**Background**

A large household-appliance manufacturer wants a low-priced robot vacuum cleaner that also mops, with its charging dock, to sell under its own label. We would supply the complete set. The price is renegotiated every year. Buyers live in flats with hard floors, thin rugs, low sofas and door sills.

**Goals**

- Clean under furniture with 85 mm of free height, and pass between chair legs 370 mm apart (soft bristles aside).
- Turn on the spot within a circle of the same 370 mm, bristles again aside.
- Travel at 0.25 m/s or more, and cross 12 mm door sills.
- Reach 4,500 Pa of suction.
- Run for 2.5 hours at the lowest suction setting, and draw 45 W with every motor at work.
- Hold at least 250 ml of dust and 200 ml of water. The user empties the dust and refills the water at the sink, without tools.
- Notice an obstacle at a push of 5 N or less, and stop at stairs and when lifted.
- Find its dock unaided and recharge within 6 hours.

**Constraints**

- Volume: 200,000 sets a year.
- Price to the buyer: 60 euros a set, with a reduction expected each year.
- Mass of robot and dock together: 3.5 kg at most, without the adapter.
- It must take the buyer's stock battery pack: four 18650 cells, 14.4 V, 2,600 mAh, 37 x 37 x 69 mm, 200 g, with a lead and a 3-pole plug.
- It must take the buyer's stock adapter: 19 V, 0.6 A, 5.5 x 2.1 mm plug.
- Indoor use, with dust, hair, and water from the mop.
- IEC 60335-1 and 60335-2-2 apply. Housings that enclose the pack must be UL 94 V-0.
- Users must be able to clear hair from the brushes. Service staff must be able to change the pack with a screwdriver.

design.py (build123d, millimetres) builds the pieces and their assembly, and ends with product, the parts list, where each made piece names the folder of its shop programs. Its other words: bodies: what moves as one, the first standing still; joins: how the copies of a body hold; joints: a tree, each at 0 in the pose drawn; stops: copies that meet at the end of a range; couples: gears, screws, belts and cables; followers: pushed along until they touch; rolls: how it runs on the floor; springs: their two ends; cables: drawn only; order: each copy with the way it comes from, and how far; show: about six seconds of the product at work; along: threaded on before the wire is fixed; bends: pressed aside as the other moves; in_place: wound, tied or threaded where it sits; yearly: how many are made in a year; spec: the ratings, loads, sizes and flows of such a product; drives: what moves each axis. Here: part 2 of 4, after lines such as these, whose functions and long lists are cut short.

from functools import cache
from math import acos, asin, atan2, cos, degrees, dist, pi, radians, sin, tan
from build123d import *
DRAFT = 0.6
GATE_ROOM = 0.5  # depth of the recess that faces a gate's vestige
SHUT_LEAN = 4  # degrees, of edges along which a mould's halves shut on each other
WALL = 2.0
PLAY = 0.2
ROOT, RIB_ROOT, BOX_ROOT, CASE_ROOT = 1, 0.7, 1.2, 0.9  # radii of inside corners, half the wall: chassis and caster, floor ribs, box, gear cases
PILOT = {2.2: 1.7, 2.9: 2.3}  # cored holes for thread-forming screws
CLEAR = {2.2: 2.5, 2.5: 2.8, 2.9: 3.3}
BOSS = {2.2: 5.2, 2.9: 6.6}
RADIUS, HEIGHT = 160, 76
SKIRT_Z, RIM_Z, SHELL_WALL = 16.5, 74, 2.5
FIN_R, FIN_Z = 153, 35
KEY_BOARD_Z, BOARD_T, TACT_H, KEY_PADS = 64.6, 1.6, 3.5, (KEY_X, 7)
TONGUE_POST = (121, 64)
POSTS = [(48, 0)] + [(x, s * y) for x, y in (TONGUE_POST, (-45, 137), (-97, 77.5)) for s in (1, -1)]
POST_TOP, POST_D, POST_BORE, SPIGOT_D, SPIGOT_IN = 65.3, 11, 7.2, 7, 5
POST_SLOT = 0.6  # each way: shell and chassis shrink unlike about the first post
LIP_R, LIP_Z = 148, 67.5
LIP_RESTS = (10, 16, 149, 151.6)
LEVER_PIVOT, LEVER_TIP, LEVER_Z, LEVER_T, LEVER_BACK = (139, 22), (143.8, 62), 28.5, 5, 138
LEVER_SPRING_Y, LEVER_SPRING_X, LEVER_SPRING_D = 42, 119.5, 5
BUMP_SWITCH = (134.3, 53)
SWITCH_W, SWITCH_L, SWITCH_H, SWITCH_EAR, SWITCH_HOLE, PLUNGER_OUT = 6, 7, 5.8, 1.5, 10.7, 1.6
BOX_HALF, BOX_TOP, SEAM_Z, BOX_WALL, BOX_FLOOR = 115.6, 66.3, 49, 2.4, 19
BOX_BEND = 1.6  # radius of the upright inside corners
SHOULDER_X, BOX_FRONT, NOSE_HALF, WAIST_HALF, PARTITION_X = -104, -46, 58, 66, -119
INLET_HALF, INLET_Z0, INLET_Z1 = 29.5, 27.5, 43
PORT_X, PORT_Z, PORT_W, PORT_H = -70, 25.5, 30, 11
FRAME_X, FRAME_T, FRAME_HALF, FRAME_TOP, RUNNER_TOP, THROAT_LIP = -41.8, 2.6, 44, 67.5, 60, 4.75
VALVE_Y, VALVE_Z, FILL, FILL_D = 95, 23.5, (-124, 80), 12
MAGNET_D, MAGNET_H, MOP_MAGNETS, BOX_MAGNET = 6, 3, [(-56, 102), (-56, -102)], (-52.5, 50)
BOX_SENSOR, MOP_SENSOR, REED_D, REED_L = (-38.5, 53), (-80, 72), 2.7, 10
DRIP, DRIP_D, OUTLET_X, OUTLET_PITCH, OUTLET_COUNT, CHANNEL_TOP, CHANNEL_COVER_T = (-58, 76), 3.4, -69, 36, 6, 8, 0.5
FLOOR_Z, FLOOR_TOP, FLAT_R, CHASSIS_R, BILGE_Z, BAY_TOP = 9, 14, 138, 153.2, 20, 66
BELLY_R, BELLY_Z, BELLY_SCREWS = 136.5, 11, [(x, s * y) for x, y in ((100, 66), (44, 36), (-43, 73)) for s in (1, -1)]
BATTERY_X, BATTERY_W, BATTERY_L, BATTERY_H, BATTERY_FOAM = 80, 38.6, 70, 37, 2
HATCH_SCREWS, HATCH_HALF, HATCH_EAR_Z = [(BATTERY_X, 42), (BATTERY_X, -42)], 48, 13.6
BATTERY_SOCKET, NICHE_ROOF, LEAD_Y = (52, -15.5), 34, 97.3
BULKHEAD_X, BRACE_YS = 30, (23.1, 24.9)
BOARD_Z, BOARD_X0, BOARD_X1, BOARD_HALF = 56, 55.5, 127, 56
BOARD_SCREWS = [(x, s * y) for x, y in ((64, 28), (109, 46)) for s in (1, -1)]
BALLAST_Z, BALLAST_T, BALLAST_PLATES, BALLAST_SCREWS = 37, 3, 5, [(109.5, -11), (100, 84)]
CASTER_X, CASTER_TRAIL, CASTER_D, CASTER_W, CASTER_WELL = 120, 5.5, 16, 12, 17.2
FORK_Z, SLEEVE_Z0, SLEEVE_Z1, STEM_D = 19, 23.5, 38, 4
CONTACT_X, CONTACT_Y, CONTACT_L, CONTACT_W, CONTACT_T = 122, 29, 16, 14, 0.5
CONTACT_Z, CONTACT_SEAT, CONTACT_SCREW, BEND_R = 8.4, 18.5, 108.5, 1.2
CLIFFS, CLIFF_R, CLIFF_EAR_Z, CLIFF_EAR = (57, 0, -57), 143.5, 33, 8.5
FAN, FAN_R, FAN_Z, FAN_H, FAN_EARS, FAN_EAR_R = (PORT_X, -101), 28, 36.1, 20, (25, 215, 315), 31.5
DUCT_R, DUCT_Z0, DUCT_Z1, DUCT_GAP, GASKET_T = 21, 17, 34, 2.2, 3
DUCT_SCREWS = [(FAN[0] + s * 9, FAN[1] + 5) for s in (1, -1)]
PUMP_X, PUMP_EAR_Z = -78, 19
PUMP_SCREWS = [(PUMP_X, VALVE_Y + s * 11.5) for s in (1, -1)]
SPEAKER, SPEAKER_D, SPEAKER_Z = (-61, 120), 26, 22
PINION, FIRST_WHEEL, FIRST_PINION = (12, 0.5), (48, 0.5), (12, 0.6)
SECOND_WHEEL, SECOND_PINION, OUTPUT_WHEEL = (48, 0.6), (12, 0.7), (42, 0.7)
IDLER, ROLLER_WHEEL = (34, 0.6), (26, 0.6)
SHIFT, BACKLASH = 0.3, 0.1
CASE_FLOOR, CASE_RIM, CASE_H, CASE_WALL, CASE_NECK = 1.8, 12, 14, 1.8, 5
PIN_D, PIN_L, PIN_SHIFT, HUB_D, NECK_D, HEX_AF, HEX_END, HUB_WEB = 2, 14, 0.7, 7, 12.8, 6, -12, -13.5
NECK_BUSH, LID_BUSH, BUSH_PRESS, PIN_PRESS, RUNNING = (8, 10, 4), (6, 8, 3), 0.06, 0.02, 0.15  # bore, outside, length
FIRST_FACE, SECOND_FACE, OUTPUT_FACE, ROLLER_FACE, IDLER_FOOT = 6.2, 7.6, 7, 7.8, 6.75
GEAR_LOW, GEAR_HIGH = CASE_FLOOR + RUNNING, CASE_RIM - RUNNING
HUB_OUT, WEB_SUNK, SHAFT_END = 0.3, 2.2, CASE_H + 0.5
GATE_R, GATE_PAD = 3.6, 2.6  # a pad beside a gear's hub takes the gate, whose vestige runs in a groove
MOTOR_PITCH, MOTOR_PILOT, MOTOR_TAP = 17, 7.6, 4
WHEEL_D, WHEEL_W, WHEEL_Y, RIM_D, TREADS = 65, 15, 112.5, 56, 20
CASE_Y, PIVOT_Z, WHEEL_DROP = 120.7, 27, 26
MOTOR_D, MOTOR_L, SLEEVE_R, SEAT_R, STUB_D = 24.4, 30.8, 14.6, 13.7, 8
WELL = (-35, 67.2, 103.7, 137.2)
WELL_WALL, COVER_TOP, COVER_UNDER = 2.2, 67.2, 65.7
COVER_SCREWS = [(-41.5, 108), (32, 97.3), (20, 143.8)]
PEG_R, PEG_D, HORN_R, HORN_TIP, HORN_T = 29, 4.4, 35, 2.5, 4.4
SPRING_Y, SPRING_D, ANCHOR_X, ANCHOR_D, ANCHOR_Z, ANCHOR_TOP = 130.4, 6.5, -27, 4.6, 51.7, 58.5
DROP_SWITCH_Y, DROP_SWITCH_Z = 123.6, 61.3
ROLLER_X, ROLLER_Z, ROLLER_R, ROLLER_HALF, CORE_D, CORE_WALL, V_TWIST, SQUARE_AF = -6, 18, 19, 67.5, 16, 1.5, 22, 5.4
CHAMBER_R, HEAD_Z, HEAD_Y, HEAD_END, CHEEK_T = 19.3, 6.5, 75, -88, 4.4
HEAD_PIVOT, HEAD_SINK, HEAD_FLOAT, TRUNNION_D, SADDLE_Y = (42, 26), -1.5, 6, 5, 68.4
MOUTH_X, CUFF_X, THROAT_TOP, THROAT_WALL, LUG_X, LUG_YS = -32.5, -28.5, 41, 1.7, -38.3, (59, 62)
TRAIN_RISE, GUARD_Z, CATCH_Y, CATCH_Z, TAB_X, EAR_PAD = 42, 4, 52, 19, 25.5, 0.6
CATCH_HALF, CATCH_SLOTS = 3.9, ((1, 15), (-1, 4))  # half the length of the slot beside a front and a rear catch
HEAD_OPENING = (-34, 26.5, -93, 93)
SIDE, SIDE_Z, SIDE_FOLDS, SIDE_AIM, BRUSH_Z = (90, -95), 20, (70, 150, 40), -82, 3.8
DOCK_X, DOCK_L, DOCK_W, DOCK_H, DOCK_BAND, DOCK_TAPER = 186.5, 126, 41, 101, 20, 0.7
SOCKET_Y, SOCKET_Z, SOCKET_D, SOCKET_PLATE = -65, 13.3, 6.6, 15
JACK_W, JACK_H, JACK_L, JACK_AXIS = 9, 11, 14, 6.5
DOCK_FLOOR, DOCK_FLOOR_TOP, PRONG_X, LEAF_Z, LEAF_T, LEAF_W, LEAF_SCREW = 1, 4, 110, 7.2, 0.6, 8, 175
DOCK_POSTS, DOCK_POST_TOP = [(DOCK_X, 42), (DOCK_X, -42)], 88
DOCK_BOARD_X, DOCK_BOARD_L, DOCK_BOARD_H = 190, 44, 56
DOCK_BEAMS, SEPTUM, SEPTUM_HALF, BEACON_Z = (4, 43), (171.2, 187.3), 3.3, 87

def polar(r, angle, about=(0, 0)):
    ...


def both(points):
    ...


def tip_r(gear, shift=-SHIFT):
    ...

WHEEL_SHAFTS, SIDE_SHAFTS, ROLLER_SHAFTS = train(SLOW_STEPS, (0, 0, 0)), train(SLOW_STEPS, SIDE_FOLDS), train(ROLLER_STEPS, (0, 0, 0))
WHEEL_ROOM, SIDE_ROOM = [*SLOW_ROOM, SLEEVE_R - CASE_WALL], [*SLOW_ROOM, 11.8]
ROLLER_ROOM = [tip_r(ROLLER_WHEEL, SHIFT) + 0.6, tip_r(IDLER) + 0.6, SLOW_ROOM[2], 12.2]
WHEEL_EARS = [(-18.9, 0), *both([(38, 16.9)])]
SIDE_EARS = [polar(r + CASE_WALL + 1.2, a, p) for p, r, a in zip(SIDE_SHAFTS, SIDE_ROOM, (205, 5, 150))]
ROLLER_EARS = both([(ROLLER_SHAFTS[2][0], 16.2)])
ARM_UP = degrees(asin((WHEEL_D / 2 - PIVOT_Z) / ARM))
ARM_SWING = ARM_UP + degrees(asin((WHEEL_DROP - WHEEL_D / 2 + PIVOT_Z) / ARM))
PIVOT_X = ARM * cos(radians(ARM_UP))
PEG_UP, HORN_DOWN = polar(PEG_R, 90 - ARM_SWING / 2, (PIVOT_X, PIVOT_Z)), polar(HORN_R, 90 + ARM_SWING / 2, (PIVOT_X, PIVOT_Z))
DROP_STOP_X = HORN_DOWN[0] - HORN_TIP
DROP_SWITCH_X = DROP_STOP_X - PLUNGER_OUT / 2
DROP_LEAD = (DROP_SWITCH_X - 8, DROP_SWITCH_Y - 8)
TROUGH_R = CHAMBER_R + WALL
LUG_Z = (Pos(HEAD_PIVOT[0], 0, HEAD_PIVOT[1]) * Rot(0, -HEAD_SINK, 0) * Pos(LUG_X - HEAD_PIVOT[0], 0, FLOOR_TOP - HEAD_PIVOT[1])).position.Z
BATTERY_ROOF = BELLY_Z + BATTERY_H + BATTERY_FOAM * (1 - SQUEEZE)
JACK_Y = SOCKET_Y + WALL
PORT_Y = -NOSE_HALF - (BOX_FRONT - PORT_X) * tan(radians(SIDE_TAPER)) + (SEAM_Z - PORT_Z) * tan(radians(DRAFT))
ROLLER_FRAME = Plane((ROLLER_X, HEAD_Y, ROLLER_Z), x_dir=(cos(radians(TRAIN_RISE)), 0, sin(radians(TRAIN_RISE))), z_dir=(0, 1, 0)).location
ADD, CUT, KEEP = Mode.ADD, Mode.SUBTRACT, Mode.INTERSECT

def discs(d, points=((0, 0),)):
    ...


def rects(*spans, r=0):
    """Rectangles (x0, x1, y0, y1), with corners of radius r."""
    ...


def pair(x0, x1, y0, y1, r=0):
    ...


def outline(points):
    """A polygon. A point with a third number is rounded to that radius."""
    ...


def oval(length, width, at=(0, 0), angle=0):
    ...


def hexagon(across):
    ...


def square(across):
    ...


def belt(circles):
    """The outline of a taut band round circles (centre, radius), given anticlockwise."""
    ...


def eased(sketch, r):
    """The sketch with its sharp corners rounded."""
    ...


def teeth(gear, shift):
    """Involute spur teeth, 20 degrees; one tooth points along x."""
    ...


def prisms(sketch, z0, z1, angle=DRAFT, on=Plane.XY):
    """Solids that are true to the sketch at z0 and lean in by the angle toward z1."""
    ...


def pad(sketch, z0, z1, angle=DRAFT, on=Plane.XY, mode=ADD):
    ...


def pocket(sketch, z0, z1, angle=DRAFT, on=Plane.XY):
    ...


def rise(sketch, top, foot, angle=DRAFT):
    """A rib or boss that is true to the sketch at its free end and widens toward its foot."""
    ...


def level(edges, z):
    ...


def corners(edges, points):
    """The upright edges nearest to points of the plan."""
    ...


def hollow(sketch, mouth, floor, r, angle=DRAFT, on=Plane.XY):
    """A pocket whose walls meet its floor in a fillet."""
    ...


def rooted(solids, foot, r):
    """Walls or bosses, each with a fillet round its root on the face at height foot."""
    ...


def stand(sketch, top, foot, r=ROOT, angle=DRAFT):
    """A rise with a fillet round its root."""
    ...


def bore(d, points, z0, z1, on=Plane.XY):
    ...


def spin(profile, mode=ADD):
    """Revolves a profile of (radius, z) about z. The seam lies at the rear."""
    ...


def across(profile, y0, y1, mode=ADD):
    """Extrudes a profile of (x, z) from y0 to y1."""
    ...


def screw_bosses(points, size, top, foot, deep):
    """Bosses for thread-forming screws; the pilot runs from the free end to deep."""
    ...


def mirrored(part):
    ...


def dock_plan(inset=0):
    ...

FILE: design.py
@cache
def make_dock_floor():
    leaves = both([(LEAF_SCREW, CONTACT_Y)])
    x0, x1, y = DOCK_BOARD_X, DOCK_BOARD_X + BOARD_T, DOCK_BOARD_L / 2
    with BuildPart() as p:
        pad(dock_plan(-0.3) + pair(PRONG_X, DOCK_X, CONTACT_Y - 10, CONTACT_Y + 10, 6), DOCK_FLOOR, DOCK_FLOOR_TOP, 0)
        # hollow posts for the tower's screws
        rise(discs(POST_D + 0.6, DOCK_POSTS), DOCK_POST_TOP, DOCK_FLOOR_TOP)
        pocket(discs(POST_BORE + 0.6, DOCK_POSTS), DOCK_POST_TOP - WALL, DOCK_FLOOR, -DRAFT)
        bore(CLEAR[2.9], DOCK_POSTS, DOCK_POST_TOP, DOCK_POST_TOP - WALL)
        screw_bosses(leaves, 2.2, LEAF_Z, DOCK_FLOOR_TOP, DOCK_FLOOR)
        pad(pair(LEAF_SCREW - 9, LEAF_SCREW - 7.4, CONTACT_Y - LEAF_W / 2, CONTACT_Y + LEAF_W / 2), DOCK_FLOOR_TOP, LEAF_Z, 0)
        # slotted holders of the board
        rise(pair(x0 - 1.8, x1 + 1.8, y - 2.5, y + 1.8), DOCK_FLOOR_TOP + 12, DOCK_FLOOR_TOP)
        pocket(pair(x0 - 0.15, x1 + 0.15, y - 4, y + 0.15), DOCK_FLOOR_TOP + 12, DOCK_FLOOR_TOP)
        # the septum keeps each homing beam to its own side; they overlap by about 3 degrees each way
        rise(rects((*SEPTUM, -0.7, 0.7), (SEPTUM[0], SEPTUM[0] + 1.4, -SEPTUM_HALF, SEPTUM_HALF)), DOCK_FLOOR_TOP + DOCK_BEAMS[1] + 7, DOCK_FLOOR_TOP)
        # the socket's cradle backs on a post; the base shuts it
        half, back = JACK_W / 2 + PLAY, JACK_Y + JACK_L + 0.15
        rise(rects((DOCK_X - half - 1.6, DOCK_X + half + 1.6, JACK_Y + 4, back + 1.6)) - rects((DOCK_X - half, DOCK_X + half, JACK_Y, back)), SOCKET_Z + 2, DOCK_FLOOR_TOP)
        pad(rects(*[(DOCK_X + s * 2, DOCK_X + s * 3.4, JACK_Y + 0.5, back + 1) for s in (1, -1)]), DOCK_FLOOR_TOP, SOCKET_Z - JACK_AXIS, 0)
    return p.part


# Chassis

def well_plan(grow=0):
    x0, x1, y0, y1 = WELL
    x0, x1, y0, y1, r = x0 - grow, x1 + grow, y0 - grow, y1 + grow, 2 + grow
    return outline([(x0, y0, r), (x1, y0, r), (x1, y1 - 2.4 - grow * 0.45), (x1 - 4.6 - grow * 0.8, y1), (x0, y1, r)])


def sides(sketch):
    return sketch + Sketch([-face for face in sketch.mirror(Plane.XZ).faces()])


def journal_seats(way):
    """The lower (way -1) or upper (way 1) half of the left wheel arm's two bearings."""
    seat = lambda r: discs(2 * r, [(PIVOT_X, PIVOT_Z)]) & rects((0, 100, PIVOT_Z - way, PIVOT_Z + way * 20))
    return [(seat(SEAT_R + PLAY), WELL[2] - 4, WELL[2] + 1), (seat(STUB_D / 2 + PLAY), WELL[3] - 1, WELL[3] + 3.2)]


def battery_plan(grow=0):
    return rects((BATTERY_X - BATTERY_W / 2 - grow, BATTERY_X + BATTERY_W / 2 + grow, -BATTERY_L / 2 - grow, BATTERY_L / 2 + grow), r=1.5 + grow)


def niche_plan(grow=0):
    """The niche beside the battery, where finger and thumb reach its plug, and its lead lies."""
    x, y = BATTERY_SOCKET
    return rects((x - 17 - grow, BATTERY_X - BATTERY_W / 2 + 2, y - 13 - grow, y + 9 + grow))


def hatch_plan(grow=0):
    return rects((BATTERY_X - BATTERY_W / 2 - grow, BATTERY_X + BATTERY_W / 2 + grow, -HATCH_HALF - grow, HATCH_HALF + grow), r=4 + grow) + niche_plan(grow)


def socket_section(grow=0):
    return rects((-2.8 - grow, 2.8 + grow, -5.4 - grow, 5.4 + grow))


def cliff_frame(angle):
    return Pos(*polar(CLIFF_R, angle), CLIFF_EAR_Z) * Rot(0, 0, angle)


def contact_openings():
    return pair(CONTACT_X - CONTACT_L / 2 - PLAY, CONTACT_X + CONTACT_L / 2 + PLAY, CONTACT_Y - CONTACT_W / 2 - PLAY, CONTACT_Y + CONTACT_W / 2 + PLAY)


def hatch_ears():
    return discs(9.4, HATCH_SCREWS) + pair(BATTERY_X - 3.7, BATTERY_X + 3.7, 30, HATCH_SCREWS[0][1])


def post_slots(d):
    """The first post locates the shell; the holes of the others are slots that point at it."""
    (x0, y0), *far = POSTS
    return discs(d, POSTS[:1]) + [oval(d + 2 * POST_SLOT, d, (x, y), degrees(atan2(y - y0, x - x0))) for x, y in far]


def screw_cups(points):
    """Sunk seats for the heads of the screws in the underside."""
    pad(discs(9, points), FLOOR_Z, HATCH_EAR_Z)
    pocket(discs(5.6, points), FLOOR_Z, HATCH_EAR_Z - 1.8, 1)
    bore(CLEAR[2.2], points, FLOOR_Z, HATCH_EAR_Z)


BAY_X = SHOULDER_X + 0.6
SLOPE_FOOT = (FLAT_R - 7.6, FLOOR_Z - 5.5)
GRILLE = [polar(r, a, (SPEAKER[0] + 2, SPEAKER[1] - 5)) for r, a in [(0, 0), *[(5, a) for a in range(0, 360, 60)]]]
SIDE_SCREWS = [(SIDE[0] + x, SIDE[1] + y) for x, y in SIDE_EARS]
FAN_SCREWS = [polar(FAN_EAR_R, a, FAN) for a in FAN_EARS]
CLIFF_SCREWS = [polar(CLIFF_R - CLIFF_EAR, a) for a in CLIFFS]
SADDLE_SCREWS = both([(HEAD_PIVOT[0] + 5.4, SADDLE_Y - 2.6)])
SADDLE_TOP = HEAD_PIVOT[1] + TRUNNION_D / 2 + PLAY
NOSE_X, NOSE_Z = HEAD_PIVOT[0] + 5.5, HEAD_PIVOT[1] - 3
FRAME_FRONT = FRAME_X + FRAME_T
THROAT_Z = INLET_Z0 - 2.3


@cache
def make_chassis():
    lever_floor = LEVER_Z - LEVER_T / 2
    with BuildPart() as p:
        spin([(0, FLOOR_Z), (CHASSIS_R + 0.2, FLOOR_Z), (CHASSIS_R - 0.1, 24), (CHASSIS_R - 2.2, 24), (CHASSIS_R - 2.4, BILGE_Z + 1.9), (FLAT_R + 1.9, FLOOR_TOP), (0, FLOOR_TOP)])
        rise((discs(2 * CHASSIS_R - 0.6) - discs(2 * CHASSIS_R - 4.2)) & pair(-36, 30, 100, 170), FIN_Z - PLAY, BILGE_Z + 1)
        # walls of the box bay, and its rails
        nose = lambda grow: outline([(BOX_FRONT + grow, -NOSE_HALF - grow, grow + 1), (BOX_FRONT + grow, NOSE_HALF + grow, grow + 1), (SHOULDER_X + grow, WAIST_HALF + grow), (SHOULDER_X + grow, 130), (-130, 130),
                                     (-130, -130), (SHOULDER_X + grow, -130), (SHOULDER_X + grow, -WAIST_HALF - grow)])
        walls = (nose(3.3) - nose(0.6)) & discs(2 * RADIUS - 7)
        walls -= rects((-60, 0, -39, 39), (PORT_X - 21, PORT_X + 21, -80, -50), (-110, -90, VALVE_Y - 7, VALVE_Y + 7))
        with BuildPart(mode=Mode.PRIVATE) as bay:
            pad(walls, FLOOR_TOP, BAY_TOP, 0.55)
            fillet(corners(bay.edges(), both([(SHOULDER_X + 3.3, WAIST_HALF + 3.3)])), BOX_BEND)
        rooted(bay.solids(), FLOOR_TOP, ROOT)
        rise(pair(BAY_X + 1, BOX_FRONT - 1, 35.2, 36.8) + pair(BAY_X + 1, BOX_FRONT - 1, 11.2, 12.8), SKIRT_Z, FLOOR_TOP)
        pad(pair(BOX_FRONT - 1, BOX_FRONT + 2, 44, 46), FLOOR_TOP, SKIRT_Z - 0.5)
        pad(pair(BOX_FRONT - 0.05, BOX_FRONT + 2, 47, 49), FLOOR_TOP, BOX_FLOOR + 3)
        pad(rects((PORT_X - 0.8, PORT_X + 0.8, 0.1 - PORT_Y, 2.6 - PORT_Y)), FLOOR_TOP, PORT_Z)  # holds the box against the port's gasket
        # grooves and sill of the inlet frame
        lip = FRAME_FRONT + 1.05
        rise(pair(BOX_FRONT + 2.4, lip + 1.6, FRAME_HALF - 2, FRAME_HALF + 2.2) - pair(BOX_FRONT, lip, 0, FRAME_HALF + 0.6), RUNNER_TOP, FLOOR_TOP)
        fillet(corners(p.edges(), both([(BOX_FRONT + 3.3, FRAME_HALF + 2.2)])), BOX_ROOT)
        pad(rects((FRAME_FRONT + 0.05, lip + 1, 2.8 - FRAME_HALF, FRAME_HALF - 2.8)), FLOOR_TOP, FLOOR_TOP + 2.2, 0)
        # rests of the bumper's lip, and forks that hold the long leads clear of the brush housing
        rise(pair(*LIP_RESTS), LIP_Z - PLAY, FLOOR_TOP)
        stand(pair(-1, 1, LEAD_Y - 3.5, LEAD_Y + 3.5), 61, FLOOR_TOP)
        pad(pair(-1, 1, LEAD_Y, WELL[2] - 1), FLOOR_TOP, PIVOT_Z - 1)
        pocket(pair(-3, 3, LEAD_Y - 2.2, LEAD_Y + 2.2), 61, 49)
        # the battery pocket, and the bulkhead before the brush that is braced to it
        with BuildPart(mode=Mode.PRIVATE) as hold:
            rise(battery_plan(1.6), BATTERY_ROOF + WALL, FLOOR_TOP)
            rise(niche_plan(1.6), NICHE_ROOF + WALL, FLOOR_TOP)
            rise(rects((BULKHEAD_X - WALL, BULKHEAD_X, -62, 32)), 53, FLOOR_TOP)
            rise(pair(BULKHEAD_X - 1, BATTERY_X - BATTERY_W / 2, *BRACE_YS), 45, FLOOR_TOP)
            fillet(corners(hold.edges(), both([(x, y) for x in (BULKHEAD_X, BATTERY_X - BATTERY_W / 2 - 1.6) for y in BRACE_YS])), BOX_ROOT)
        rooted(hold.solids(), FLOOR_TOP, ROOT)
        # wheel wells, caster well
        stand(sides(well_plan(WELL_WALL)), PIVOT_Z, FLOOR_TOP)
        stand(discs(2 * CASTER_WELL + 3.6, [(CASTER_X, 0)]), SLEEVE_Z0 + 3.5, FLOOR_TOP)
        stand(discs(8, [(CASTER_X, 0)]), SLEEVE_Z1, SLEEVE_Z0 + 3.5)
        rise(discs(13.4, HATCH_SCREWS + BELLY_SCREWS), HATCH_EAR_Z + WALL, FLOOR_TOP)
        # hollow posts for the upper shell, the main board and the fan
        stand(discs(POST_D, POSTS), POST_TOP, FLOOR_TOP)
        stand(discs(7.4, BOARD_SCREWS[2:]), BOARD_Z, FLOOR_TOP)
        stand(discs(6.6, FAN_SCREWS), FAN_Z, FLOOR_TOP)
        # bosses
        for points, size, top, foot in [(BOARD_SCREWS[:2], 2.9, BOARD_Z, BATTERY_ROOF + WALL), (both(COVER_SCREWS), 2.9, PIVOT_Z, FLOOR_TOP), (SADDLE_SCREWS, 2.9, SADDLE_TOP, FLOOR_TOP),
                                        (BALLAST_SCREWS[1:], 2.9, BALLAST_Z, FLOOR_TOP), (SIDE_SCREWS, 2.2, SIDE_Z, FLOOR_TOP), (CLIFF_SCREWS, 2.2, CLIFF_EAR_Z, FLOOR_TOP), (DUCT_SCREWS, 2.2, DUCT_Z0, FLOOR_TOP), (PUMP_SCREWS, 2.2, PUMP_EAR_Z, FLOOR_TOP),
                                        (both([(CONTACT_SCREW, CONTACT_Y)]), 2.2, CONTACT_SEAT, FLOOR_TOP), (HATCH_SCREWS + BELLY_SCREWS, 2.2, HATCH_EAR_Z + 6, HATCH_EAR_Z + WALL),
                                        (both([(BUMP_SWITCH[0] - SWITCH_HOLE, BUMP_SWITCH[1])]), 2.2, LEVER_Z - SWITCH_EAR / 2, FLOOR_TOP)]:
            stand(discs(BOSS[size], points), top, foot)
        rise(discs(BOSS[2.9], BALLAST_SCREWS[:1]), BALLAST_Z, SLEEVE_Z0 + 3.5)
        # pivots of the bumper levers; the cradles of their springs also carry the ballast
        stand(discs(6.6, both([LEVER_PIVOT])), lever_floor, FLOOR_TOP)
        pad(discs(4.6, both([LEVER_PIVOT])), lever_floor, lever_floor + LEVER_T + PLAY)
        x, y = LEVER_SPRING_X, LEVER_SPRING_Y
        rise(pair(x - 1.8, x + 4, y - 4.3, y + 4.3) - pair(x - 0.1, x + 5, y - 2.9, y + 2.9), BALLAST_Z, FLOOR_TOP)
        rise(pair(x - 1, x + 4, y - 0.6, y + 0.6), LEVER_Z - LEVER_SPRING_D / 2, FLOOR_TOP)
        # saddles of the brush housing
        rise(pair(HEAD_PIVOT[0] - 5, HEAD_PIVOT[0] + 3, SADDLE_Y - 1.5, SADDLE_Y + 1.5), SADDLE_TOP, FLOOR_TOP)
        # speaker seat, sleeves of the cliff and reed sensors, drip nozzle, floor ribs
        stand(discs(SPEAKER_D + 3, [SPEAKER]) - discs(SPEAKER_D - 1.4, [SPEAKER]), SPEAKER_Z + 2.5, FLOOR_TOP)
        for angle in CLIFFS:
            rise(Rot(0, 0, angle) * rects((CLIFF_R - 5.3, CLIFF_R + 5.3, -8.8, 8.8), (CLIFF_R - CLIFF_EAR, CLIFF_R, -2.3, 2.3)), 24, FLOOR_TOP)
        rise(discs(REED_D + 2.7, [BOX_SENSOR, MOP_SENSOR]), FLOOR_TOP + 7, FLOOR_TOP)
        rise(discs(3, [DRIP]), FLOOR_TOP + 6, FLOOR_TOP, 2)
        rooted(prisms(pair(28, 57, 47.3, 48.7) + rects((28, 29.4, -80, 80)), FLOOR_TOP, FLOOR_TOP + 4), FLOOR_TOP, RIB_ROOT)
        x, y = BALLAST_SCREWS[1]
        rooted(prisms(rects((74, 75.4, 52, 100), (74, x, y - 0.7, y + 0.7)), FLOOR_TOP, FLOOR_TOP + 6), FLOOR_TOP, RIB_ROOT)
        stand(rects((x - 10, x + 10, y - 0.8, y + 0.8), (x - 0.8, x + 0.8, y - 9, y + 10)), BALLAST_Z, FLOOR_TOP, RIB_ROOT)
        # the underside's slope, the flange that meets the shell, and the open rear
        spin([SLOPE_FOOT, (170, 0), (170, BILGE_Z), (CHASSIS_R, BILGE_Z)], CUT)
        pad((discs(2 * RADIUS - 5.2) - discs(2 * CHASSIS_R - 5)) & rects((-170, -34, -170, 170)), BILGE_Z, BILGE_Z - 2.2, 0)
        pocket(rects((-180, BAY_X, -180, 180)), FLOOR_TOP, 0, 0)
        pocket(rects((-180, BAY_X, -180, 180)), FLOOR_TOP, BAY_TOP + 1, -0.55)
        # the bottom cover's rebate, and openings from below
        pocket(discs(2 * BELLY_R) - discs(DRIP_D, [DRIP]) - discs(MAGNET_D + 3, MOP_MAGNETS), FLOOR_Z, BELLY_Z, 0)
        bore(MAGNET_D + 0.1, MOP_MAGNETS, FLOOR_Z, FLOOR_Z + MAGNET_H)
        pocket(sides(well_plan()), PIVOT_Z, 0, -DRAFT)
        hollow(battery_plan(), FLOOR_Z, BATTERY_ROOF, ROOT)
        hollow(eased(niche_plan(), BOX_BEND), FLOOR_Z, NICHE_ROOF, ROOT)
        pocket(hatch_ears() + discs(9.4, BELLY_SCREWS), FLOOR_Z, HATCH_EAR_Z)
        hollow(discs(2 * CASTER_WELL + 0.5, [(CASTER_X, 0)]), 0, SLEEVE_Z0 + 1.5, ROOT)
        pad(discs(8, [(CASTER_X, 0)]), SLEEVE_Z0 + 1.5, SLEEVE_Z0, 0)
        pocket(rects(HEAD_OPENING, r=2), FLOOR_Z, FLOOR_TOP + ROOT, 0)
        pocket(discs(POST_BORE, POSTS), POST_TOP - SPIGOT_IN - WALL, 0, -DRAFT)
        pocket(discs(4, BOARD_SCREWS[2:]), BOARD_Z - 9, 0, -DRAFT)
        pocket(discs(3.4, FAN_SCREWS), FAN_Z - 9, 0, -DRAFT)
        for angle in CLIFFS:
            pocket(Rot(0, 0, angle) * rects((CLIFF_R - 3.7, CLIFF_R + 3.7, -7.2, 7.2)), 24, 0, -DRAFT)
        pocket(contact_openings(), FLOOR_Z, FLOOR_TOP, 0)
        bore(15, [SIDE], FLOOR_Z, FLOOR_TOP + 1)
        # openings from above
        pocket(post_slots(SPIGOT_D + 0.3), POST_TOP, POST_TOP - SPIGOT_IN)
        pocket(discs(SPEAKER_D + 0.2, [SPEAKER]), SPEAKER_Z + 2.5, SPEAKER_Z, 0)
        bore(2, GRILLE, 0, SPEAKER_Z)
        for side in (1, -1):
            for seat, y0, y1 in journal_seats(-1):
                across(seat, side * y0, side * y1, CUT)
            r, (x, z) = TRUNNION_D / 2 + 0.1, HEAD_PIVOT
            across(belt([((x, z), r), ((x, z + 8), r + 0.2)]), side * (SADDLE_Y - 4), side * (SADDLE_Y + 4), CUT)
        pocket(Pos(*BATTERY_SOCKET) * socket_section(0.1), NICHE_ROOF, NICHE_ROOF + WALL, 0)
        bore(STEM_D + 0.2, [(CASTER_X, 0)], SLEEVE_Z0, SLEEVE_Z1)
        bore(1.4, [DRIP], FLOOR_Z, FLOOR_TOP + 6)
        bore(REED_D + 0.15, [BOX_SENSOR, MOP_SENSOR], FLOOR_TOP, FLOOR_TOP + 7)
        # screw holes
        pocket(post_slots(CLEAR[2.9]), POST_TOP - SPIGOT_IN - WALL, POST_TOP, 0)
        bore(PILOT[2.9], BOARD_SCREWS[:2], BOARD_Z, BATTERY_ROOF + 1.1)
        bore(PILOT[2.9], BOARD_SCREWS[2:], BOARD_Z, BOARD_Z - 9.5)
        for point, deep in zip(BALLAST_SCREWS, (SLEEVE_Z0 + 3, FLOOR_TOP + 0.5)):
            pocket(discs(PILOT[2.9] + 0.1, [point]), BALLAST_Z, deep)
        bore(PILOT[2.9], FAN_SCREWS, FAN_Z, FAN_Z - 9.5)
        pocket(discs(PILOT[2.9] + 0.1, both(COVER_SCREWS) + SADDLE_SCREWS), SADDLE_TOP, FLOOR_TOP + 0.5)
        pocket(discs(PILOT[2.2] + 0.1, SIDE_SCREWS + DUCT_SCREWS + PUMP_SCREWS + both([(CONTACT_SCREW, CONTACT_Y)])), SIDE_Z, BELLY_Z)
        bore(PILOT[2.2], CLIFF_SCREWS, CLIFF_EAR_Z, CLIFF_EAR_Z - 6.5)
        pocket(discs(PILOT[2.2] + 0.1, both([LEVER_PIVOT, (BUMP_SWITCH[0] - SWITCH_HOLE, BUMP_SWITCH[1])])), LEVER_Z + 3, LEVER_Z - 8)
        bore(PILOT[2.2], HATCH_SCREWS + BELLY_SCREWS, HATCH_EAR_Z, HATCH_EAR_Z + 6)
    return p.part


@cache
def make_bottom_cover():
    with BuildPart() as p:
        pad(discs(2 * (BELLY_R - PLAY)) & rects((BAY_X, 170, -170, 170)), FLOOR_Z, BELLY_Z, 0)
        screw_cups(BELLY_SCREWS)
        openings = sides(well_plan(0.2)) + rects(HEAD_OPENING, r=2) + hatch_plan() + contact_openings()
        pocket(openings + discs(2 * CASTER_WELL + 0.4, [(CASTER_X, 0)]) + discs(15, [SIDE]), FLOOR_Z, BELLY_Z, 0)
        pocket(rects((BATTERY_X, BATTERY_X + BATTERY_W / 2 + GATE_ROOM, -3, 3)), FLOOR_Z, BELLY_Z, 0)  # room for the hatch's gate
        bore(POST_BORE + 1.6, POSTS, FLOOR_Z, BELLY_Z)
        bore(7.6, [DRIP], FLOOR_Z, BELLY_Z)
        bore(MAGNET_D + 3.6, MOP_MAGNETS, FLOOR_Z, BELLY_Z)
        bore(2, GRILLE, FLOOR_Z, BELLY_Z)
    return p.part

@cache
def make_battery_hatch():
    with BuildPart() as p:
        pad(hatch_plan(-PLAY), FLOOR_Z, BELLY_Z, 0)
        pad(rects((BATTERY_X - 1.1, BATTERY_X + 1.1, HATCH_SCREWS[1][1], HATCH_SCREWS[0][1])), BELLY_Z, BELLY_Z + 1.6, 2)  # a spine between the cells
        screw_cups(HATCH_SCREWS)
    return p.part


@cache
def make_battery_pad():
    with BuildPart() as p:
        pad(rects((-12, 12, -10, 10), r=2), 0, BATTERY_FOAM, 0)
    return p.part


@cache
def make_ballast_plate():
    """One of a stack that keeps the caster on the floor when the tank is full. It is notched round the caster's stem and a post."""
    rear, front, (x, y) = 103, 130, TONGUE_POST
    with BuildPart() as p:
        pad(outline([(rear, -41.5, 3), (front, -41.5, 3), (front, -5.5, 2), (CASTER_X - 5.5, -5.5, 4), (CASTER_X - 5.5, 5.5, 4), (front, 5.5, 2), (front, 40, 3),
                     (x + 5, y - 7, 2), (x - 7, y - 7, 4), (x - 7, y + 7, 4), (x + 5, y + 7, 2), (100, 104, 3), (82, 104, 3), (82, 39, 3), (rear, 39, 2)]), 0, BALLAST_T, 0)
        bore(9.5, BOARD_SCREWS[2:3], 0, BALLAST_T)
        bore(CLEAR[2.9], BALLAST_SCREWS, 0, BALLAST_T)
    return p.part


def strip(path, thickness, width):
    """A bent strip: path is its middle line in (x, z)."""
    with BuildSketch() as s:
        with BuildLine():
            FilletPolyline(*path, radius=BEND_R + thickness / 2)
        trace(line_width=thickness)
    across(s.sketch, -width / 2, width / 2)


CONTACT_PATH = [(CONTACT_SCREW - 4, CONTACT_SEAT + CONTACT_T / 2), (CONTACT_X - (CONTACT_L - CONTACT_T) / 2, CONTACT_SEAT + CONTACT_T / 2), (CONTACT_X - (CONTACT_L - CONTACT_T) / 2, CONTACT_Z + CONTACT_T / 2),
                (CONTACT_X + (CONTACT_L - CONTACT_T) / 2, CONTACT_Z + CONTACT_T / 2), (CONTACT_X + (CONTACT_L - CONTACT_T) / 2, CONTACT_Z + 6)]
LEAF_PATH = [(LEAF_SCREW + 8, LEAF_Z + LEAF_T / 2), (CONTACT_X + 7, LEAF_Z + LEAF_T / 2), (CONTACT_X + 4, CONTACT_Z - LEAF_T / 2), (CONTACT_X - 2, CONTACT_Z - LEAF_T / 2), (CONTACT_X - 8, DOCK_FLOOR_TOP + 2)]


@cache
def make_charge_plate():
    with BuildPart() as p:
        strip(CONTACT_PATH, CONTACT_T, CONTACT_W)
        bore(CLEAR[2.2], [(CONTACT_SCREW, 0)], CONTACT_SEAT, CONTACT_SEAT + 1)
    return p.part


@cache
def make_dock_contact():
    with BuildPart() as p:
        strip(LEAF_PATH, LEAF_T, LEAF_W)
        bore(CLEAR[2.2], [(LEAF_SCREW, 0)], LEAF_Z, LEAF_Z + 1)
    return p.part


@cache
def make_bumper_lever():
    """The same piece serves both sides, turned over. Its origin is the pivot."""
    tip, back = (LEVER_TIP[0] - LEVER_PIVOT[0], LEVER_TIP[1] - LEVER_PIVOT[1]), LEVER_BACK - LEVER_PIVOT[0]
    y = LEVER_SPRING_Y - LEVER_PIVOT[1]
    plan = discs(8) + discs(5, [tip]) + outline([(back, 0), (back + 3.2, 0), (back + 3.2, tip[1] - 8), (tip[0] + 1, tip[1] - 1), (tip[0] - 1, tip[1] + 1), (back, tip[1] - 5)])
    with BuildPart() as p:
        for way in (1, -1):
            pad(plan, 0, way * LEVER_T / 2)
        pad(rects((back - 3, back + 1, y - 1.3, y + 1.3)), -1.3, 1.3, 0)
        bore(4.85, [(0, 0)], -3, 3)
    return p.part


# Gears and their cases. z runs along the shafts, from the outside of the case's floor.

def cluster(wheel, pinion, z0, z1, z2):
    """A wheel from z0 to z1 and its pinion on to z2."""
    way = 1 if z2 > z0 else -1
    with BuildPart() as p:
        pad(teeth(wheel, -SHIFT), z0 + way * HUB_OUT, z1, 0)
        pad(teeth(pinion, SHIFT), z1, z2, 0)
        pocket(discs(2 * tip_r(wheel) - 6) - discs(5.4), z0 + way * HUB_OUT, z0 + way * WEB_SUNK, 3)
        rise(discs(GATE_PAD, [(GATE_R, 0)]), z0, z0 + way * WEB_SUNK, 3)
        pad(discs(5), z0 + way * HUB_OUT, z0, 0)
        bore(PIN_D + RUNNING, [(0, 0)], z0, z2)
    return p.part


@cache
def make_first_gear():
    return cluster(FIRST_WHEEL, FIRST_PINION, GEAR_LOW, FIRST_FACE, GEAR_HIGH)


@cache
def make_second_gear():
    return cluster(SECOND_WHEEL, SECOND_PINION, GEAR_HIGH, SECOND_FACE, GEAR_LOW)


def output_shaft(drive):
    """The journals in the two bushes, the driving end, and the cored middle."""
    pad(discs(NECK_BUSH[0] - RUNNING + 0.05), GEAR_LOW, -CASE_NECK - 0.4, 0.5)
    pad(drive, -CASE_NECK - 0.4, HEX_END)
    pad(discs(LID_BUSH[0] - RUNNING), GEAR_HIGH, SHAFT_END, 0.5)
    pocket(discs(3.4), SHAFT_END, -CASE_NECK + 1, DRAFT)
    bore(PILOT[2.9], [(0, 0)], HEX_END, 0)


@cache
def make_output_gear():
    with BuildPart() as p:
        pad(teeth(OUTPUT_WHEEL, -SHIFT), CASE_FLOOR + 0.5, OUTPUT_FACE, 0)
        pocket(discs(2 * tip_r(OUTPUT_WHEEL) - 7), OUTPUT_FACE, 4.5, 0)
        pad(discs(HUB_D + 0.2), 4.5, GEAR_HIGH)
        pad(discs(11), CASE_FLOOR + 0.5, GEAR_LOW, 0)
        output_shaft(hexagon(HEX_AF))
    return p.part


@cache
def make_roller_gear():
    with BuildPart() as p:
        pad(teeth(ROLLER_WHEEL, SHIFT), ROLLER_FACE, GEAR_HIGH - HUB_OUT, 0)
        pad(discs(HUB_D + 0.2), GEAR_HIGH - HUB_OUT, GEAR_HIGH, 0)
        pad(discs(NECK_BUSH[1]), ROLLER_FACE, GEAR_LOW)
        output_shaft(square(SQUARE_AF))
    return p.part


@cache
def make_idler_gear():
    with BuildPart() as p:
        pad(teeth(IDLER, -SHIFT), SECOND_FACE, GEAR_HIGH - HUB_OUT, 0)
        pocket(discs(2 * tip_r(IDLER) - 6) - discs(5.4), GEAR_HIGH - HUB_OUT, GEAR_HIGH - WEB_SUNK, 3)
        rise(discs(GATE_PAD, [(GATE_R, 0)]), GEAR_HIGH, GEAR_HIGH - WEB_SUNK, 3)
        pad(discs(5), GEAR_HIGH - HUB_OUT, GEAR_HIGH, 0)
        pad(discs(5), SECOND_FACE, IDLER_FOOT, 0)
        bore(PIN_D + RUNNING, [(0, 0)], 0, CASE_H)
    return p.part


def case_plan(shafts, room, grow=0):
    corners = (0, 1, 3, 2) if shafts is SIDE_SHAFTS else (0, 2, 3, 2) if shafts is ROLLER_SHAFTS else (0, 1, 3, 1)
    return belt([(shafts[k], room[k] + grow) for k in corners])


def motor_turn(shafts):
    return degrees(atan2(shafts[3][1] - shafts[1][1], shafts[3][0] - shafts[1][0]))


def motor_screws(shafts):
    return [polar(MOTOR_PITCH / 2, motor_turn(shafts) + s * 90, shafts[3]) for s in (1, -1)]


def pin_foot(shafts):
    return -PIN_SHIFT if shafts is SIDE_SHAFTS else PIN_SHIFT


def pin_seats(shafts, face, way):
    """Blind seats for the two pins, with a boss where a pin's end would reach the outer face."""
    if pin_foot(shafts) * way > 0:
        pad(discs(5, shafts[1:3]), face, face + way * (PIN_SHIFT + 0.9), 3)
    bore(PIN_D - PIN_PRESS, shafts[1:3], pin_foot(shafts), pin_foot(shafts) + PIN_L + 0.1)


def gate_groove(shaft, face, way):
    pocket(discs(2 * GATE_R + GATE_PAD + 0.4, [shaft]) - discs(5.2, [shaft]), face, face + way * GATE_ROOM, 0)


def gear_case(shafts, room, ears, ear_hole):
    pad(case_plan(shafts, room, CASE_WALL) + discs(BOSS[2.2] + 0.4, ears), 0, CASE_RIM, 1)
    hollow(case_plan(shafts, room, 0.15), CASE_RIM, CASE_FLOOR, CASE_ROOT, 1)
    neck = prisms(discs(NECK_D), 0, -CASE_NECK)
    add(neck) if shafts is ROLLER_SHAFTS else rooted(neck, 0, CASE_ROOT)  # the roller's case lies flat on its housing
    pocket(discs(NECK_BUSH[1] - BUSH_PRESS / 3), -CASE_NECK, NECK_BUSH[2] - CASE_NECK, 0.5)
    pocket(discs(NECK_BUSH[0] + 0.7), CASE_FLOOR, -CASE_NECK)
    pin_seats(shafts, 0, -1)
    gate_groove(shafts[2], CASE_FLOOR, -1)
    pocket(discs(ear_hole + 0.2, ears), CASE_RIM, 0)


def gear_lid(shafts, room, ears):
    pad(case_plan(shafts, room, CASE_WALL - 0.1) + discs(BOSS[2.2] + 0.2, ears), CASE_RIM, CASE_H, 0)
    pad(discs(LID_BUSH[1] + 3), CASE_H, CASE_RIM + LID_BUSH[2] + 1, 2)
    bore(LID_BUSH[1] - BUSH_PRESS, [(0, 0)], CASE_RIM, CASE_RIM + LID_BUSH[2])
    pin_seats(shafts, CASE_H, 1)
    gate_groove(shafts[1], CASE_RIM, 1)
    bore(CLEAR[2.2], ears, CASE_RIM, CASE_H)


def motor_holes(shafts, z0, z1):
    bore(MOTOR_PILOT, shafts[-1:], z0, z1)
    bore(CLEAR[2.5], motor_screws(shafts), z0, z1)


@cache
def make_right_wheel_arm():
    pivot, aim = WHEEL_SHAFTS[-1], 90 + ARM_UP - ARM_SWING / 2
    shoulder = WELL[2] + 0.5 - CASE_Y
    horn = lambda inset: belt([(pivot, 9 - inset), (polar(HORN_R, aim, pivot), HORN_TIP - inset)])
    with BuildPart() as p:
        # the horn carries the spring's peg, presses the drop switch, and meets the lower stop with its stub
        pad(horn(0), 0, HORN_T)
        pad(discs(2 * HORN_TIP, [polar(HORN_R, aim, pivot)]), 0, -3)
        gear_case(WHEEL_SHAFTS, WHEEL_ROOM, WHEEL_EARS, PILOT[2.2])
        pad(discs(PEG_D + 0.1, [polar(PEG_R, aim, pivot)]), HORN_T, WELL[3] - 0.8 - CASE_Y)
        # the motor's sleeve is the inner journal
        pad(discs(2 * SLEEVE_R, [pivot]), 0, shoulder, 1)
        with BuildPart():
            rooted(prisms(discs(2 * SLEEVE_R, [pivot]), 0, shoulder, 1), 0, CASE_ROOT)
            pad(case_plan(WHEEL_SHAFTS, WHEEL_ROOM, CASE_WALL - 0.3) + horn(0.3), 0, -1, 3, mode=KEEP)
        pad(discs(2 * SEAT_R, [pivot]), shoulder, shoulder - 3, 1)
        seat, = prisms(discs(MOTOR_D + 0.2, [pivot]), 0, shoulder - 3, -0.9)
        add(seat.fillet(CASE_ROOT - 0.1, level(seat.edges(), 0)), mode=CUT)
        motor_holes(WHEEL_SHAFTS, 0, CASE_FLOOR)
    return p.part


@cache
def make_left_wheel_arm():
    return mirrored(make_right_wheel_arm())


@cache
def make_wheel_arm_lid():
    pivot, shoulder = WHEEL_SHAFTS[-1:], WELL[3] - 0.4 - CASE_Y
    with BuildPart() as p:
        gear_lid(WHEEL_SHAFTS, WHEEL_ROOM, WHEEL_EARS)
        pad(discs(22, pivot), CASE_H, CASE_H + 1.4, 30)
        pad(discs(STUB_D + 3, pivot), CASE_H, shoulder, 0)
        pad(discs(STUB_D, pivot), shoulder, shoulder + 2.9, 0)
        pocket(discs(STUB_D - 3, pivot), CASE_RIM, shoulder + 1.2, 1)
    return p.part


SHELF = (ANCHOR_X + 4.6, SPRING_Y - 2.9)  # its free corner


def shelf_shaft():
    """The opening from the cover's roof down to the spring's shelf. Its two free sides lean."""
    def section(z):
        wall, free = (z - ANCHOR_Z) * tan(radians(DRAFT)) - 0.05, (z - ANCHOR_Z) * tan(radians(SHUT_LEAN)) + 0.1
        return (Pos(0, 0, z) * rects((WELL[0] - wall, SHELF[0] + free, SHELF[1] - free, WELL[3] + wall))).face().outer_wire()
    return Solid.make_loft([section(ANCHOR_Z), section(COVER_TOP)], True)


def spring_slot(grow=0):
    half = SPRING_D / 2 + 0.35 + grow
    return rects((ANCHOR_X, PEG_UP[0] + 6 + grow, SPRING_Y - half, SPRING_Y + half), r=1)


@cache
def make_left_wheel_cover():
    switch = (DROP_SWITCH_X - SWITCH_HOLE, DROP_SWITCH_Y)
    with BuildPart() as p:
        pad(well_plan(WELL_WALL), PIVOT_Z, COVER_TOP)
        pad(discs(8, COVER_SCREWS) + rects((-41.5, -36, 104, 112), (28, 36, 97.3, 102.5), (16, 24, 138.5, 143.8)), PIVOT_Z, PIVOT_Z + WALL, 0)
        pocket(well_plan(), PIVOT_Z, COVER_UNDER)
        for seat, y0, y1 in journal_seats(1):
            across(seat, y0, y1, CUT)
        bore(CLEAR[2.9], COVER_SCREWS, PIVOT_Z, PIVOT_Z + WALL)
        # stops of the arm, up and down
        rise(rects((-7, 7, CASE_Y + 0.8, CASE_Y + 2.2)), WHEEL_D / 2 + WHEEL_ROOM[0] + CASE_WALL, COVER_UNDER)
        rise(rects((DROP_STOP_X - 3, DROP_STOP_X - 0.02, WELL[2] - 0.5, CASE_Y - 0.5)), HORN_DOWN[1] - 2, COVER_UNDER)
        # the spring is hooked in through a slot in the roof: first on the arm's peg, then over a post on a shelf
        anchor = [(ANCHOR_X, SPRING_Y)]
        pad(rects((WELL[0] - 1, SHELF[0], SHELF[1], WELL[3] + 0.8), r=0.8), ANCHOR_Z - 2.4, ANCHOR_Z, 0)
        add(shelf_shaft(), mode=CUT)
        pocket(spring_slot(), COVER_TOP, COVER_UNDER, 0)
        rise(discs(ANCHOR_D - 0.1, anchor), ANCHOR_TOP, ANCHOR_Z)
        bore(PILOT[2.2], anchor, ANCHOR_TOP, ANCHOR_Z)
        # switch boss, and the way out for the switch's lead
        screw_bosses([switch], 2.2, DROP_SWITCH_Z + SWITCH_EAR / 2, COVER_UNDER, COVER_TOP)
        bore(5, [DROP_LEAD], COVER_UNDER, COVER_TOP)
    return p.part


@cache
def make_right_wheel_cover():
    return mirrored(make_left_wheel_cover())


WHEEL_OUT = WHEEL_Y + WHEEL_W / 2 - CASE_Y  # the wheel's face toward its gear case


def hex_socket(z0, z1):
    pocket(hexagon(HEX_AF + 0.15), z0, z1)


@cache
def make_wheel_hub():
    web, r = HUB_WEB, RIM_D / 2
    with BuildPart() as p:
        spin([(0, web), (r, web), (r - 0.15, WHEEL_OUT), (r - 1.8, WHEEL_OUT), (r - 2, HEX_END + 0.2, CASE_ROOT), (5.6, HEX_END + 0.2, CASE_ROOT), (5.5, -CASE_NECK - 0.4), (0, -CASE_NECK - 0.4)])
        for angle in range(0, 360, 60):
            stand(Rot(0, 0, angle + 30) * rects((5, r - 1.2, -0.55, 0.55)), -CASE_NECK - 1, HEX_END + 0.2, CASE_ROOT / 2)
        hex_socket(-CASE_NECK - 0.4, HEX_END)
        bore(CLEAR[2.9], [(0, 0)], web, HEX_END)
    return p.part


@cache
def make_tyre():
    web, r, back, mid = HUB_WEB, RIM_D / 2, WHEEL_OUT - WHEEL_W, WHEEL_Y - CASE_Y
    with BuildPart() as p:
        spin([(r - 3, back), (WHEEL_D / 2 - 0.1, back, 1), (WHEEL_D / 2, mid), (WHEEL_D / 2 - 0.1, WHEEL_OUT, 1), (r - 0.15, WHEEL_OUT), (r, web), (r - 3, web)])
        # two staggered rows of tread blocks
        for end, start in ((back, 90 / TREADS), (WHEEL_OUT, 270 / TREADS)):
            grooves = [(Rot(0, 0, start + 360 * k / TREADS) * rects((WHEEL_D / 2 - 2.2, WHEEL_D / 2 + 1, -1.7, 1.7))).face() for k in range(TREADS)]
            pocket(Sketch(grooves), end, mid + (0.5 if end > mid else -0.5), 1)
    return p.part


# Main brush

def trough(r, z0):
    """The section of the roller's chamber: a round top, and sides that open downward."""
    return belt([((ROLLER_X, ROLLER_Z), r), ((ROLLER_X, ROLLER_Z - 40), r + 0.6)]) & rects((-60, 60, z0, 60))


ROLLER_SCREWS = [tuple((ROLLER_FRAME * Pos(x, y, 0)).position)[::2] for x, y in ROLLER_EARS]


def head_cutters():
    """The throat, and the holes of the gear case."""
    throat = prisms(rects((-INLET_HALF, INLET_HALF, INLET_Z0, THROAT_TOP), r=2), MOUTH_X, ROLLER_X - CHAMBER_R + 8, DRAFT, Plane.YZ)
    holes = [s for d, points in ((NECK_D + PLAY, [(ROLLER_X, ROLLER_Z)]), (PILOT[2.2], ROLLER_SCREWS)) for s in prisms(discs(d, points), -HEAD_Y, CHEEK_T + 0.3 - HEAD_Y, 0.5 * (d > 5), Plane.XZ)]
    return throat, holes


ARM_UNDERSIDE = [(ROLLER_X + TROUGH_R + 0.3, HEAD_Z), (ROLLER_X + TROUGH_R + 1, HEAD_Z + 7), (HEAD_PIVOT[0] - 8, NOSE_Z - 1), (HEAD_PIVOT[0] - 2, NOSE_Z - 1), (HEAD_PIVOT[0] + 4, NOSE_Z), (NOSE_X, NOSE_Z)]


def lug_props():
    """The room under the two lugs, which the mould's core fills."""
    return prisms(pair(LUG_X - 0.2, ROLLER_X - TROUGH_R + 0.5, LUG_YS[0] - 0.15, LUG_YS[1] + 0.15), LUG_Z, HEAD_Z, -SHUT_LEAN)


@cache
def make_brush_housing():
    (x, z), inner = HEAD_PIVOT, HEAD_Y - CHEEK_T
    (low_x, low_z), (high_x, high_z) = sorted(ROLLER_SCREWS, key=lambda point: point[1])
    arm = [(ROLLER_X + TROUGH_R - 1, HEAD_Z), *ARM_UNDERSIDE, (NOSE_X - 0.1, NOSE_Z + 2.9), (x + 2, z + 4), (low_x - 4, low_z + 4.5)]
    with BuildPart() as p:
        with BuildPart():
            across(trough(TROUGH_R, HEAD_Z), HEAD_END - 3, HEAD_Y)
            pad(rects((-60, 60, HEAD_END - 2.2, 100)), HEAD_Z, 60, mode=KEEP)
        # the two cheeks; the left one carries the gear case
        with BuildPart():
            across(outline([*arm, (high_x + 6, high_z - 12), (high_x + 3.2, high_z + 3.4), (high_x - 3.2, high_z + 3.4), (ROLLER_X - 12, ROLLER_Z + 16), (ROLLER_X, ROLLER_Z)]), inner, HEAD_Y)
            pad(rects((-60, 80, inner, 100)), HEAD_Z, 70, 0.5, mode=KEEP)
        with BuildPart():
            across(outline([*arm, (ROLLER_X + 6, ROLLER_Z + 19), (ROLLER_X + 6, ROLLER_Z)]), -inner, -HEAD_Y)
            pad(rects((-60, 80, -inner - 3.2, -inner)), HEAD_Z, 60, 0.5, mode=KEEP)
        for side in (1, -1):
            across(discs(TRUNNION_D, [HEAD_PIVOT]), side * (SADDLE_Y - 3), side * (inner + 1))
        pad(pair(x - TRUNNION_D / 2 - 0.1, x + TRUNNION_D / 2 + 0.1, inner - 0.1, inner + 1), z, NOSE_Z - 1, 0)
        # hood and throat, with the neck for the bellows' cuff
        pad(rects((ROLLER_X - TROUGH_R, ROLLER_X + 3, -INLET_HALF - 2.4, INLET_HALF + 2.4)), ROLLER_Z, INLET_Z1 + 0.3)
        pad(rects((CUFF_X - 1, ROLLER_X - 15, -INLET_HALF - 2.3, INLET_HALF + 2.3)), THROAT_Z, INLET_Z1 + 0.3)
        back = ROLLER_X - TROUGH_R
        across(outline([(back - 0.25, HEAD_Z), (back + 1, HEAD_Z), (back + 2, THROAT_Z), (back - 0.55, THROAT_Z)]), -INLET_HALF - 2.45, INLET_HALF + 2.45)
        pocket(rects((-60, CUFF_X, -50, 50)), 0, 60, 0)
        pad(inlet_section(THROAT_WALL, THROAT_TOP), CUFF_X, MOUTH_X, DRAFT, Plane.YZ)
        # lugs that meet the chassis floor when the head sinks into a hollow
        pad(pair(LUG_X, back + 1.5, *LUG_YS), LUG_Z, LUG_Z + 5)
        with BuildPart():
            across(outline([(back - 0.25, HEAD_Z), (back + 1, HEAD_Z), (back + 1, LUG_Z), (back - 0.4, LUG_Z)]), -HEAD_Y, HEAD_Y)
            add(lug_props(), mode=KEEP)
        # ledges for the guard's catches
        for x0 in (ROLLER_X - TROUGH_R - 1.5, ROLLER_X + TROUGH_R - 1):
            pad(pair(x0, x0 + 2.5, CATCH_Y - 4, CATCH_Y + 4), HEAD_Z, CATCH_Z)
        with BuildPart(mode=CUT) as chamber:
            across(trough(CHAMBER_R, 0), HEAD_END - 1, HEAD_Y)
            pad(rects((-60, 60, HEAD_END, inner)), HEAD_Z, 60, 0.5, mode=KEEP)
            fillet(chamber.edges().filter_by(lambda edge: edge.center().Z > HEAD_Z + 1 and abs((edge % 0.5).Y) < 0.5), ROOT)
        hollow(rects((ROLLER_X - CHAMBER_R + 0.05, ROLLER_X + 1, -INLET_HALF - 0.2, INLET_HALF + 0.2), r=BOX_BEND), ROLLER_Z, INLET_Z1 - 1.8, ROOT)
        throat, holes = head_cutters()
        add(throat + holes, mode=CUT)
        # fillets where the hood and the cheeks leave the trough, each found by (angle round the roller, y)
        for roots in ([*both([(120, INLET_HALF + 2.2)]), (82, 0)], [(30, inner)], [(30, -inner)], [(30, -inner - 3.2)]):
            points = [(Plane.XZ * Pos(*polar(TROUGH_R, angle, (ROLLER_X, ROLLER_Z)), -y)).position for angle, y in roots]
            fillet([min(p.edges(), key=lambda edge: edge.distance_to(point)) for point in points], ROOT)
    return p.part


@cache
def make_roller_case():
    with BuildPart() as p:
        gear_case(ROLLER_SHAFTS, ROLLER_ROOM, ROLLER_EARS, CLEAR[2.2])
        x = ROLLER_SHAFTS[1][0]
        pad(rects((x - 3.4, x - 1.3, -2.5, 2.5)), CASE_FLOOR, IDLER_FOOT - RUNNING)  # the idler rests on this
        motor_holes(ROLLER_SHAFTS, 0, CASE_FLOOR)
    return p.part


@cache
def make_roller_case_lid():
    with BuildPart() as p:
        gear_lid(ROLLER_SHAFTS, ROLLER_ROOM, ROLLER_EARS)
        pad(discs(4.8, ROLLER_EARS) - discs(CLEAR[2.2], ROLLER_EARS), CASE_H, CASE_H + EAR_PAD, 0)
    return p.part


@cache
def make_roller_core():
    with BuildPart() as p:
        pad(discs(CORE_D) - discs(CORE_D - 2 * CORE_WALL), -ROLLER_HALF, ROLLER_HALF, 0)
    return p.part


SLEEVE_D = CORE_D + 3.6


def twist(z):
    """The ends of the V meet the floor before its middle, and so sweep the dirt in toward the throat."""
    return V_TWIST * (2 * abs(z) / ROLLER_HALF - 1)


def chevron(r0, r1, thickness, angle):
    """A blade that winds one way to the roller's middle and back again."""
    section = lambda z: (Pos(0, 0, z) * Rot(0, 0, angle + twist(z)) * outline([(r0, -thickness * 0.6), (r1, -thickness * 0.4), (r1, thickness * 0.4), (r0, thickness * 0.6)])).face().outer_wire()
    return [Solid.make_loft([section(way * (ROLLER_HALF - 1) * k / 4) for k in range(5)]) for way in (1, -1)]


@cache
def make_roller_sleeve():
    with BuildPart() as p:
        pad(discs(SLEEVE_D), -ROLLER_HALF, ROLLER_HALF, 0)
        for angle in (90, 270):
            add(chevron(SLEEVE_D / 2 - 0.8, ROLLER_R - 0.4, 1.6, angle))
        bore(CORE_D, [(0, 0)], -ROLLER_HALF, ROLLER_HALF)
    return p.part


@cache
def make_bristle_strip():
    with BuildPart() as p:
        add(chevron(SLEEVE_D / 2 - 0.8, SLEEVE_D / 2 + 1.6, 3.6, 0))
        places = [Pos(0, 0, z) * Rot(0, 0, twist(z)) for z in (4.4 * (k - 14.5) for k in range(30))]
        add([Solid.make_cone(1, 1.7, ROLLER_R - SLEEVE_D / 2 - 1.1, Plane((SLEEVE_D / 2 + 1, 0, 0), z_dir=(1, 0, 0))).moved(place) for place in places])
        bore(SLEEVE_D, [(0, 0)], -ROLLER_HALF, ROLLER_HALF)
    return p.part


@cache
def make_roller_cap():
    """One cap for both ends: the square takes the drive, the bore beyond it the idle end's pin."""
    plug = CORE_D / 2 - CORE_WALL
    with BuildPart() as p:
        # the fillet at the plug's root is sunk, so that the core's end seats on the flange
        spin([(0, WALL), (12, WALL), (12, 0), (plug + 1.2, 0), (plug + 0.9, 0.6, 0.4), (plug - 0.03, 0.6, 0.6), (plug - 0.1, -6.4), (plug - 0.6, -7), (3.6, -7.2), (3.5, -13.2), (0, -13.2)])
        pocket(square(SQUARE_AF + RUNNING), WALL, -5)
        bore(3 - 1.5 * PIN_PRESS, [(0, 0)], 0, -12)
    return p.part


BEARING_Y = -ROLLER_HALF - WALL - 0.4


@cache
def make_roller_bearing():
    """The removable cap at the roller's idle end. Its origin is on the roller's axis, z outward."""
    plan = lambda t: Pos(-ROLLER_X, -ROLLER_Z) * trough(CHAMBER_R - 0.15 - t, HEAD_Z + 0.05 + t)
    with BuildPart() as p:
        pad(plan(0), 0, 8)
        hollow(eased(plan(1.8), 1.2), 8, 1.8, CASE_ROOT)
        rooted(prisms(discs(7), 1.8, 7.5), 1.8, CASE_ROOT)
        bore(3 + RUNNING, [(0, 0)], 0, 6.2)
    return p.part


def catch_x(way, out):
    """x at a distance outside the inner face of a front (way 1) or rear (way -1) catch."""
    return ROLLER_X + way * (TROUGH_R + 1.7 + out)


@cache
def make_brush_guard():
    with BuildPart() as p:
        plate = rects((catch_x(-1, 2.2), catch_x(1, 2.6), HEAD_END - 2, HEAD_Y - 0.5), r=2)
        pad(plate + pair(ROLLER_X, TAB_X, CATCH_Y - 5, CATCH_Y + 5, 2), HEAD_Z, GUARD_Z, 12)
        pocket(rects((ROLLER_X - 15.8, ROLLER_X + 15.8, -ROLLER_HALF - 2.5, ROLLER_HALF + 2.5), r=2), HEAD_Z, GUARD_Z, 10)
        # two glides carry the floating head, and set how deep the roller sweeps
        with BuildPart():
            across(outline([(ROLLER_X - 20, GUARD_Z), (ROLLER_X - 14, 0, 6), (ROLLER_X + 4, 0, 12), (ROLLER_X + 22, GUARD_Z)]), -HEAD_Y, HEAD_Y)
            pad(pair(-60, 60, ROLLER_HALF + 3.4, ROLLER_HALF + 6), GUARD_Z, -1, 3, mode=KEEP)
        # one lug keeps the bearing cap on its pin, the other bears on the housing's end
        pad(rects(*[(ROLLER_X - 12, ROLLER_X + 12, y, y + 1.8) for y in (BEARING_Y - 10, HEAD_END + PLAY)]), HEAD_Z, HEAD_Z + 7)
        # four square catches; the front two stand on torsion bars, and let go when their tabs are pulled
        for way, slot in CATCH_SLOTS:
            x = lambda d, way=way: catch_x(way, d)
            pocket(pair(x(-2), x(0), CATCH_Y - slot, CATCH_Y + slot), HEAD_Z, GUARD_Z, 0)
            with BuildPart():
                across(outline([(x(0), HEAD_Z), (x(1.7), HEAD_Z), (x(1.3), CATCH_Z + 3.4), (x(0.2), CATCH_Z + 3.4), (x(-1.1), CATCH_Z + 0.8), (x(-1.1), CATCH_Z + 0.05), (x(-0.15), CATCH_Z + 0.05)]), -60, 60)
                pad(pair(-60, 60, CATCH_Y - CATCH_HALF, CATCH_Y + CATCH_HALF), HEAD_Z, 30, SHUT_LEAN, mode=KEEP)
    return p.part


@cache
def make_guard_lip():
    with BuildPart() as p:
        pad(rects((ROLLER_X - 19.5, ROLLER_X - 15.5, -ROLLER_HALF, ROLLER_HALF), r=0.5), 0, GUARD_Z, 0)
    return p.part


def inlet_section(grow=0, top=INLET_Z1):
    return rects((-INLET_HALF - grow, INLET_HALF + grow, INLET_Z0 - grow, top + grow), r=2 + grow)


@cache
def make_throat_gasket():
    """A soft lip that flares toward the box. It takes a few newtons to bend, and the suction presses it on."""
    with BuildPart() as p:
        pad(inlet_section(2.2), 0, THROAT_LIP, -33)
        pocket(inlet_section(1.7), 1.5, THROAT_LIP, -33)
        pocket(inlet_section(), 0, 1.5, 0)
    return p.part
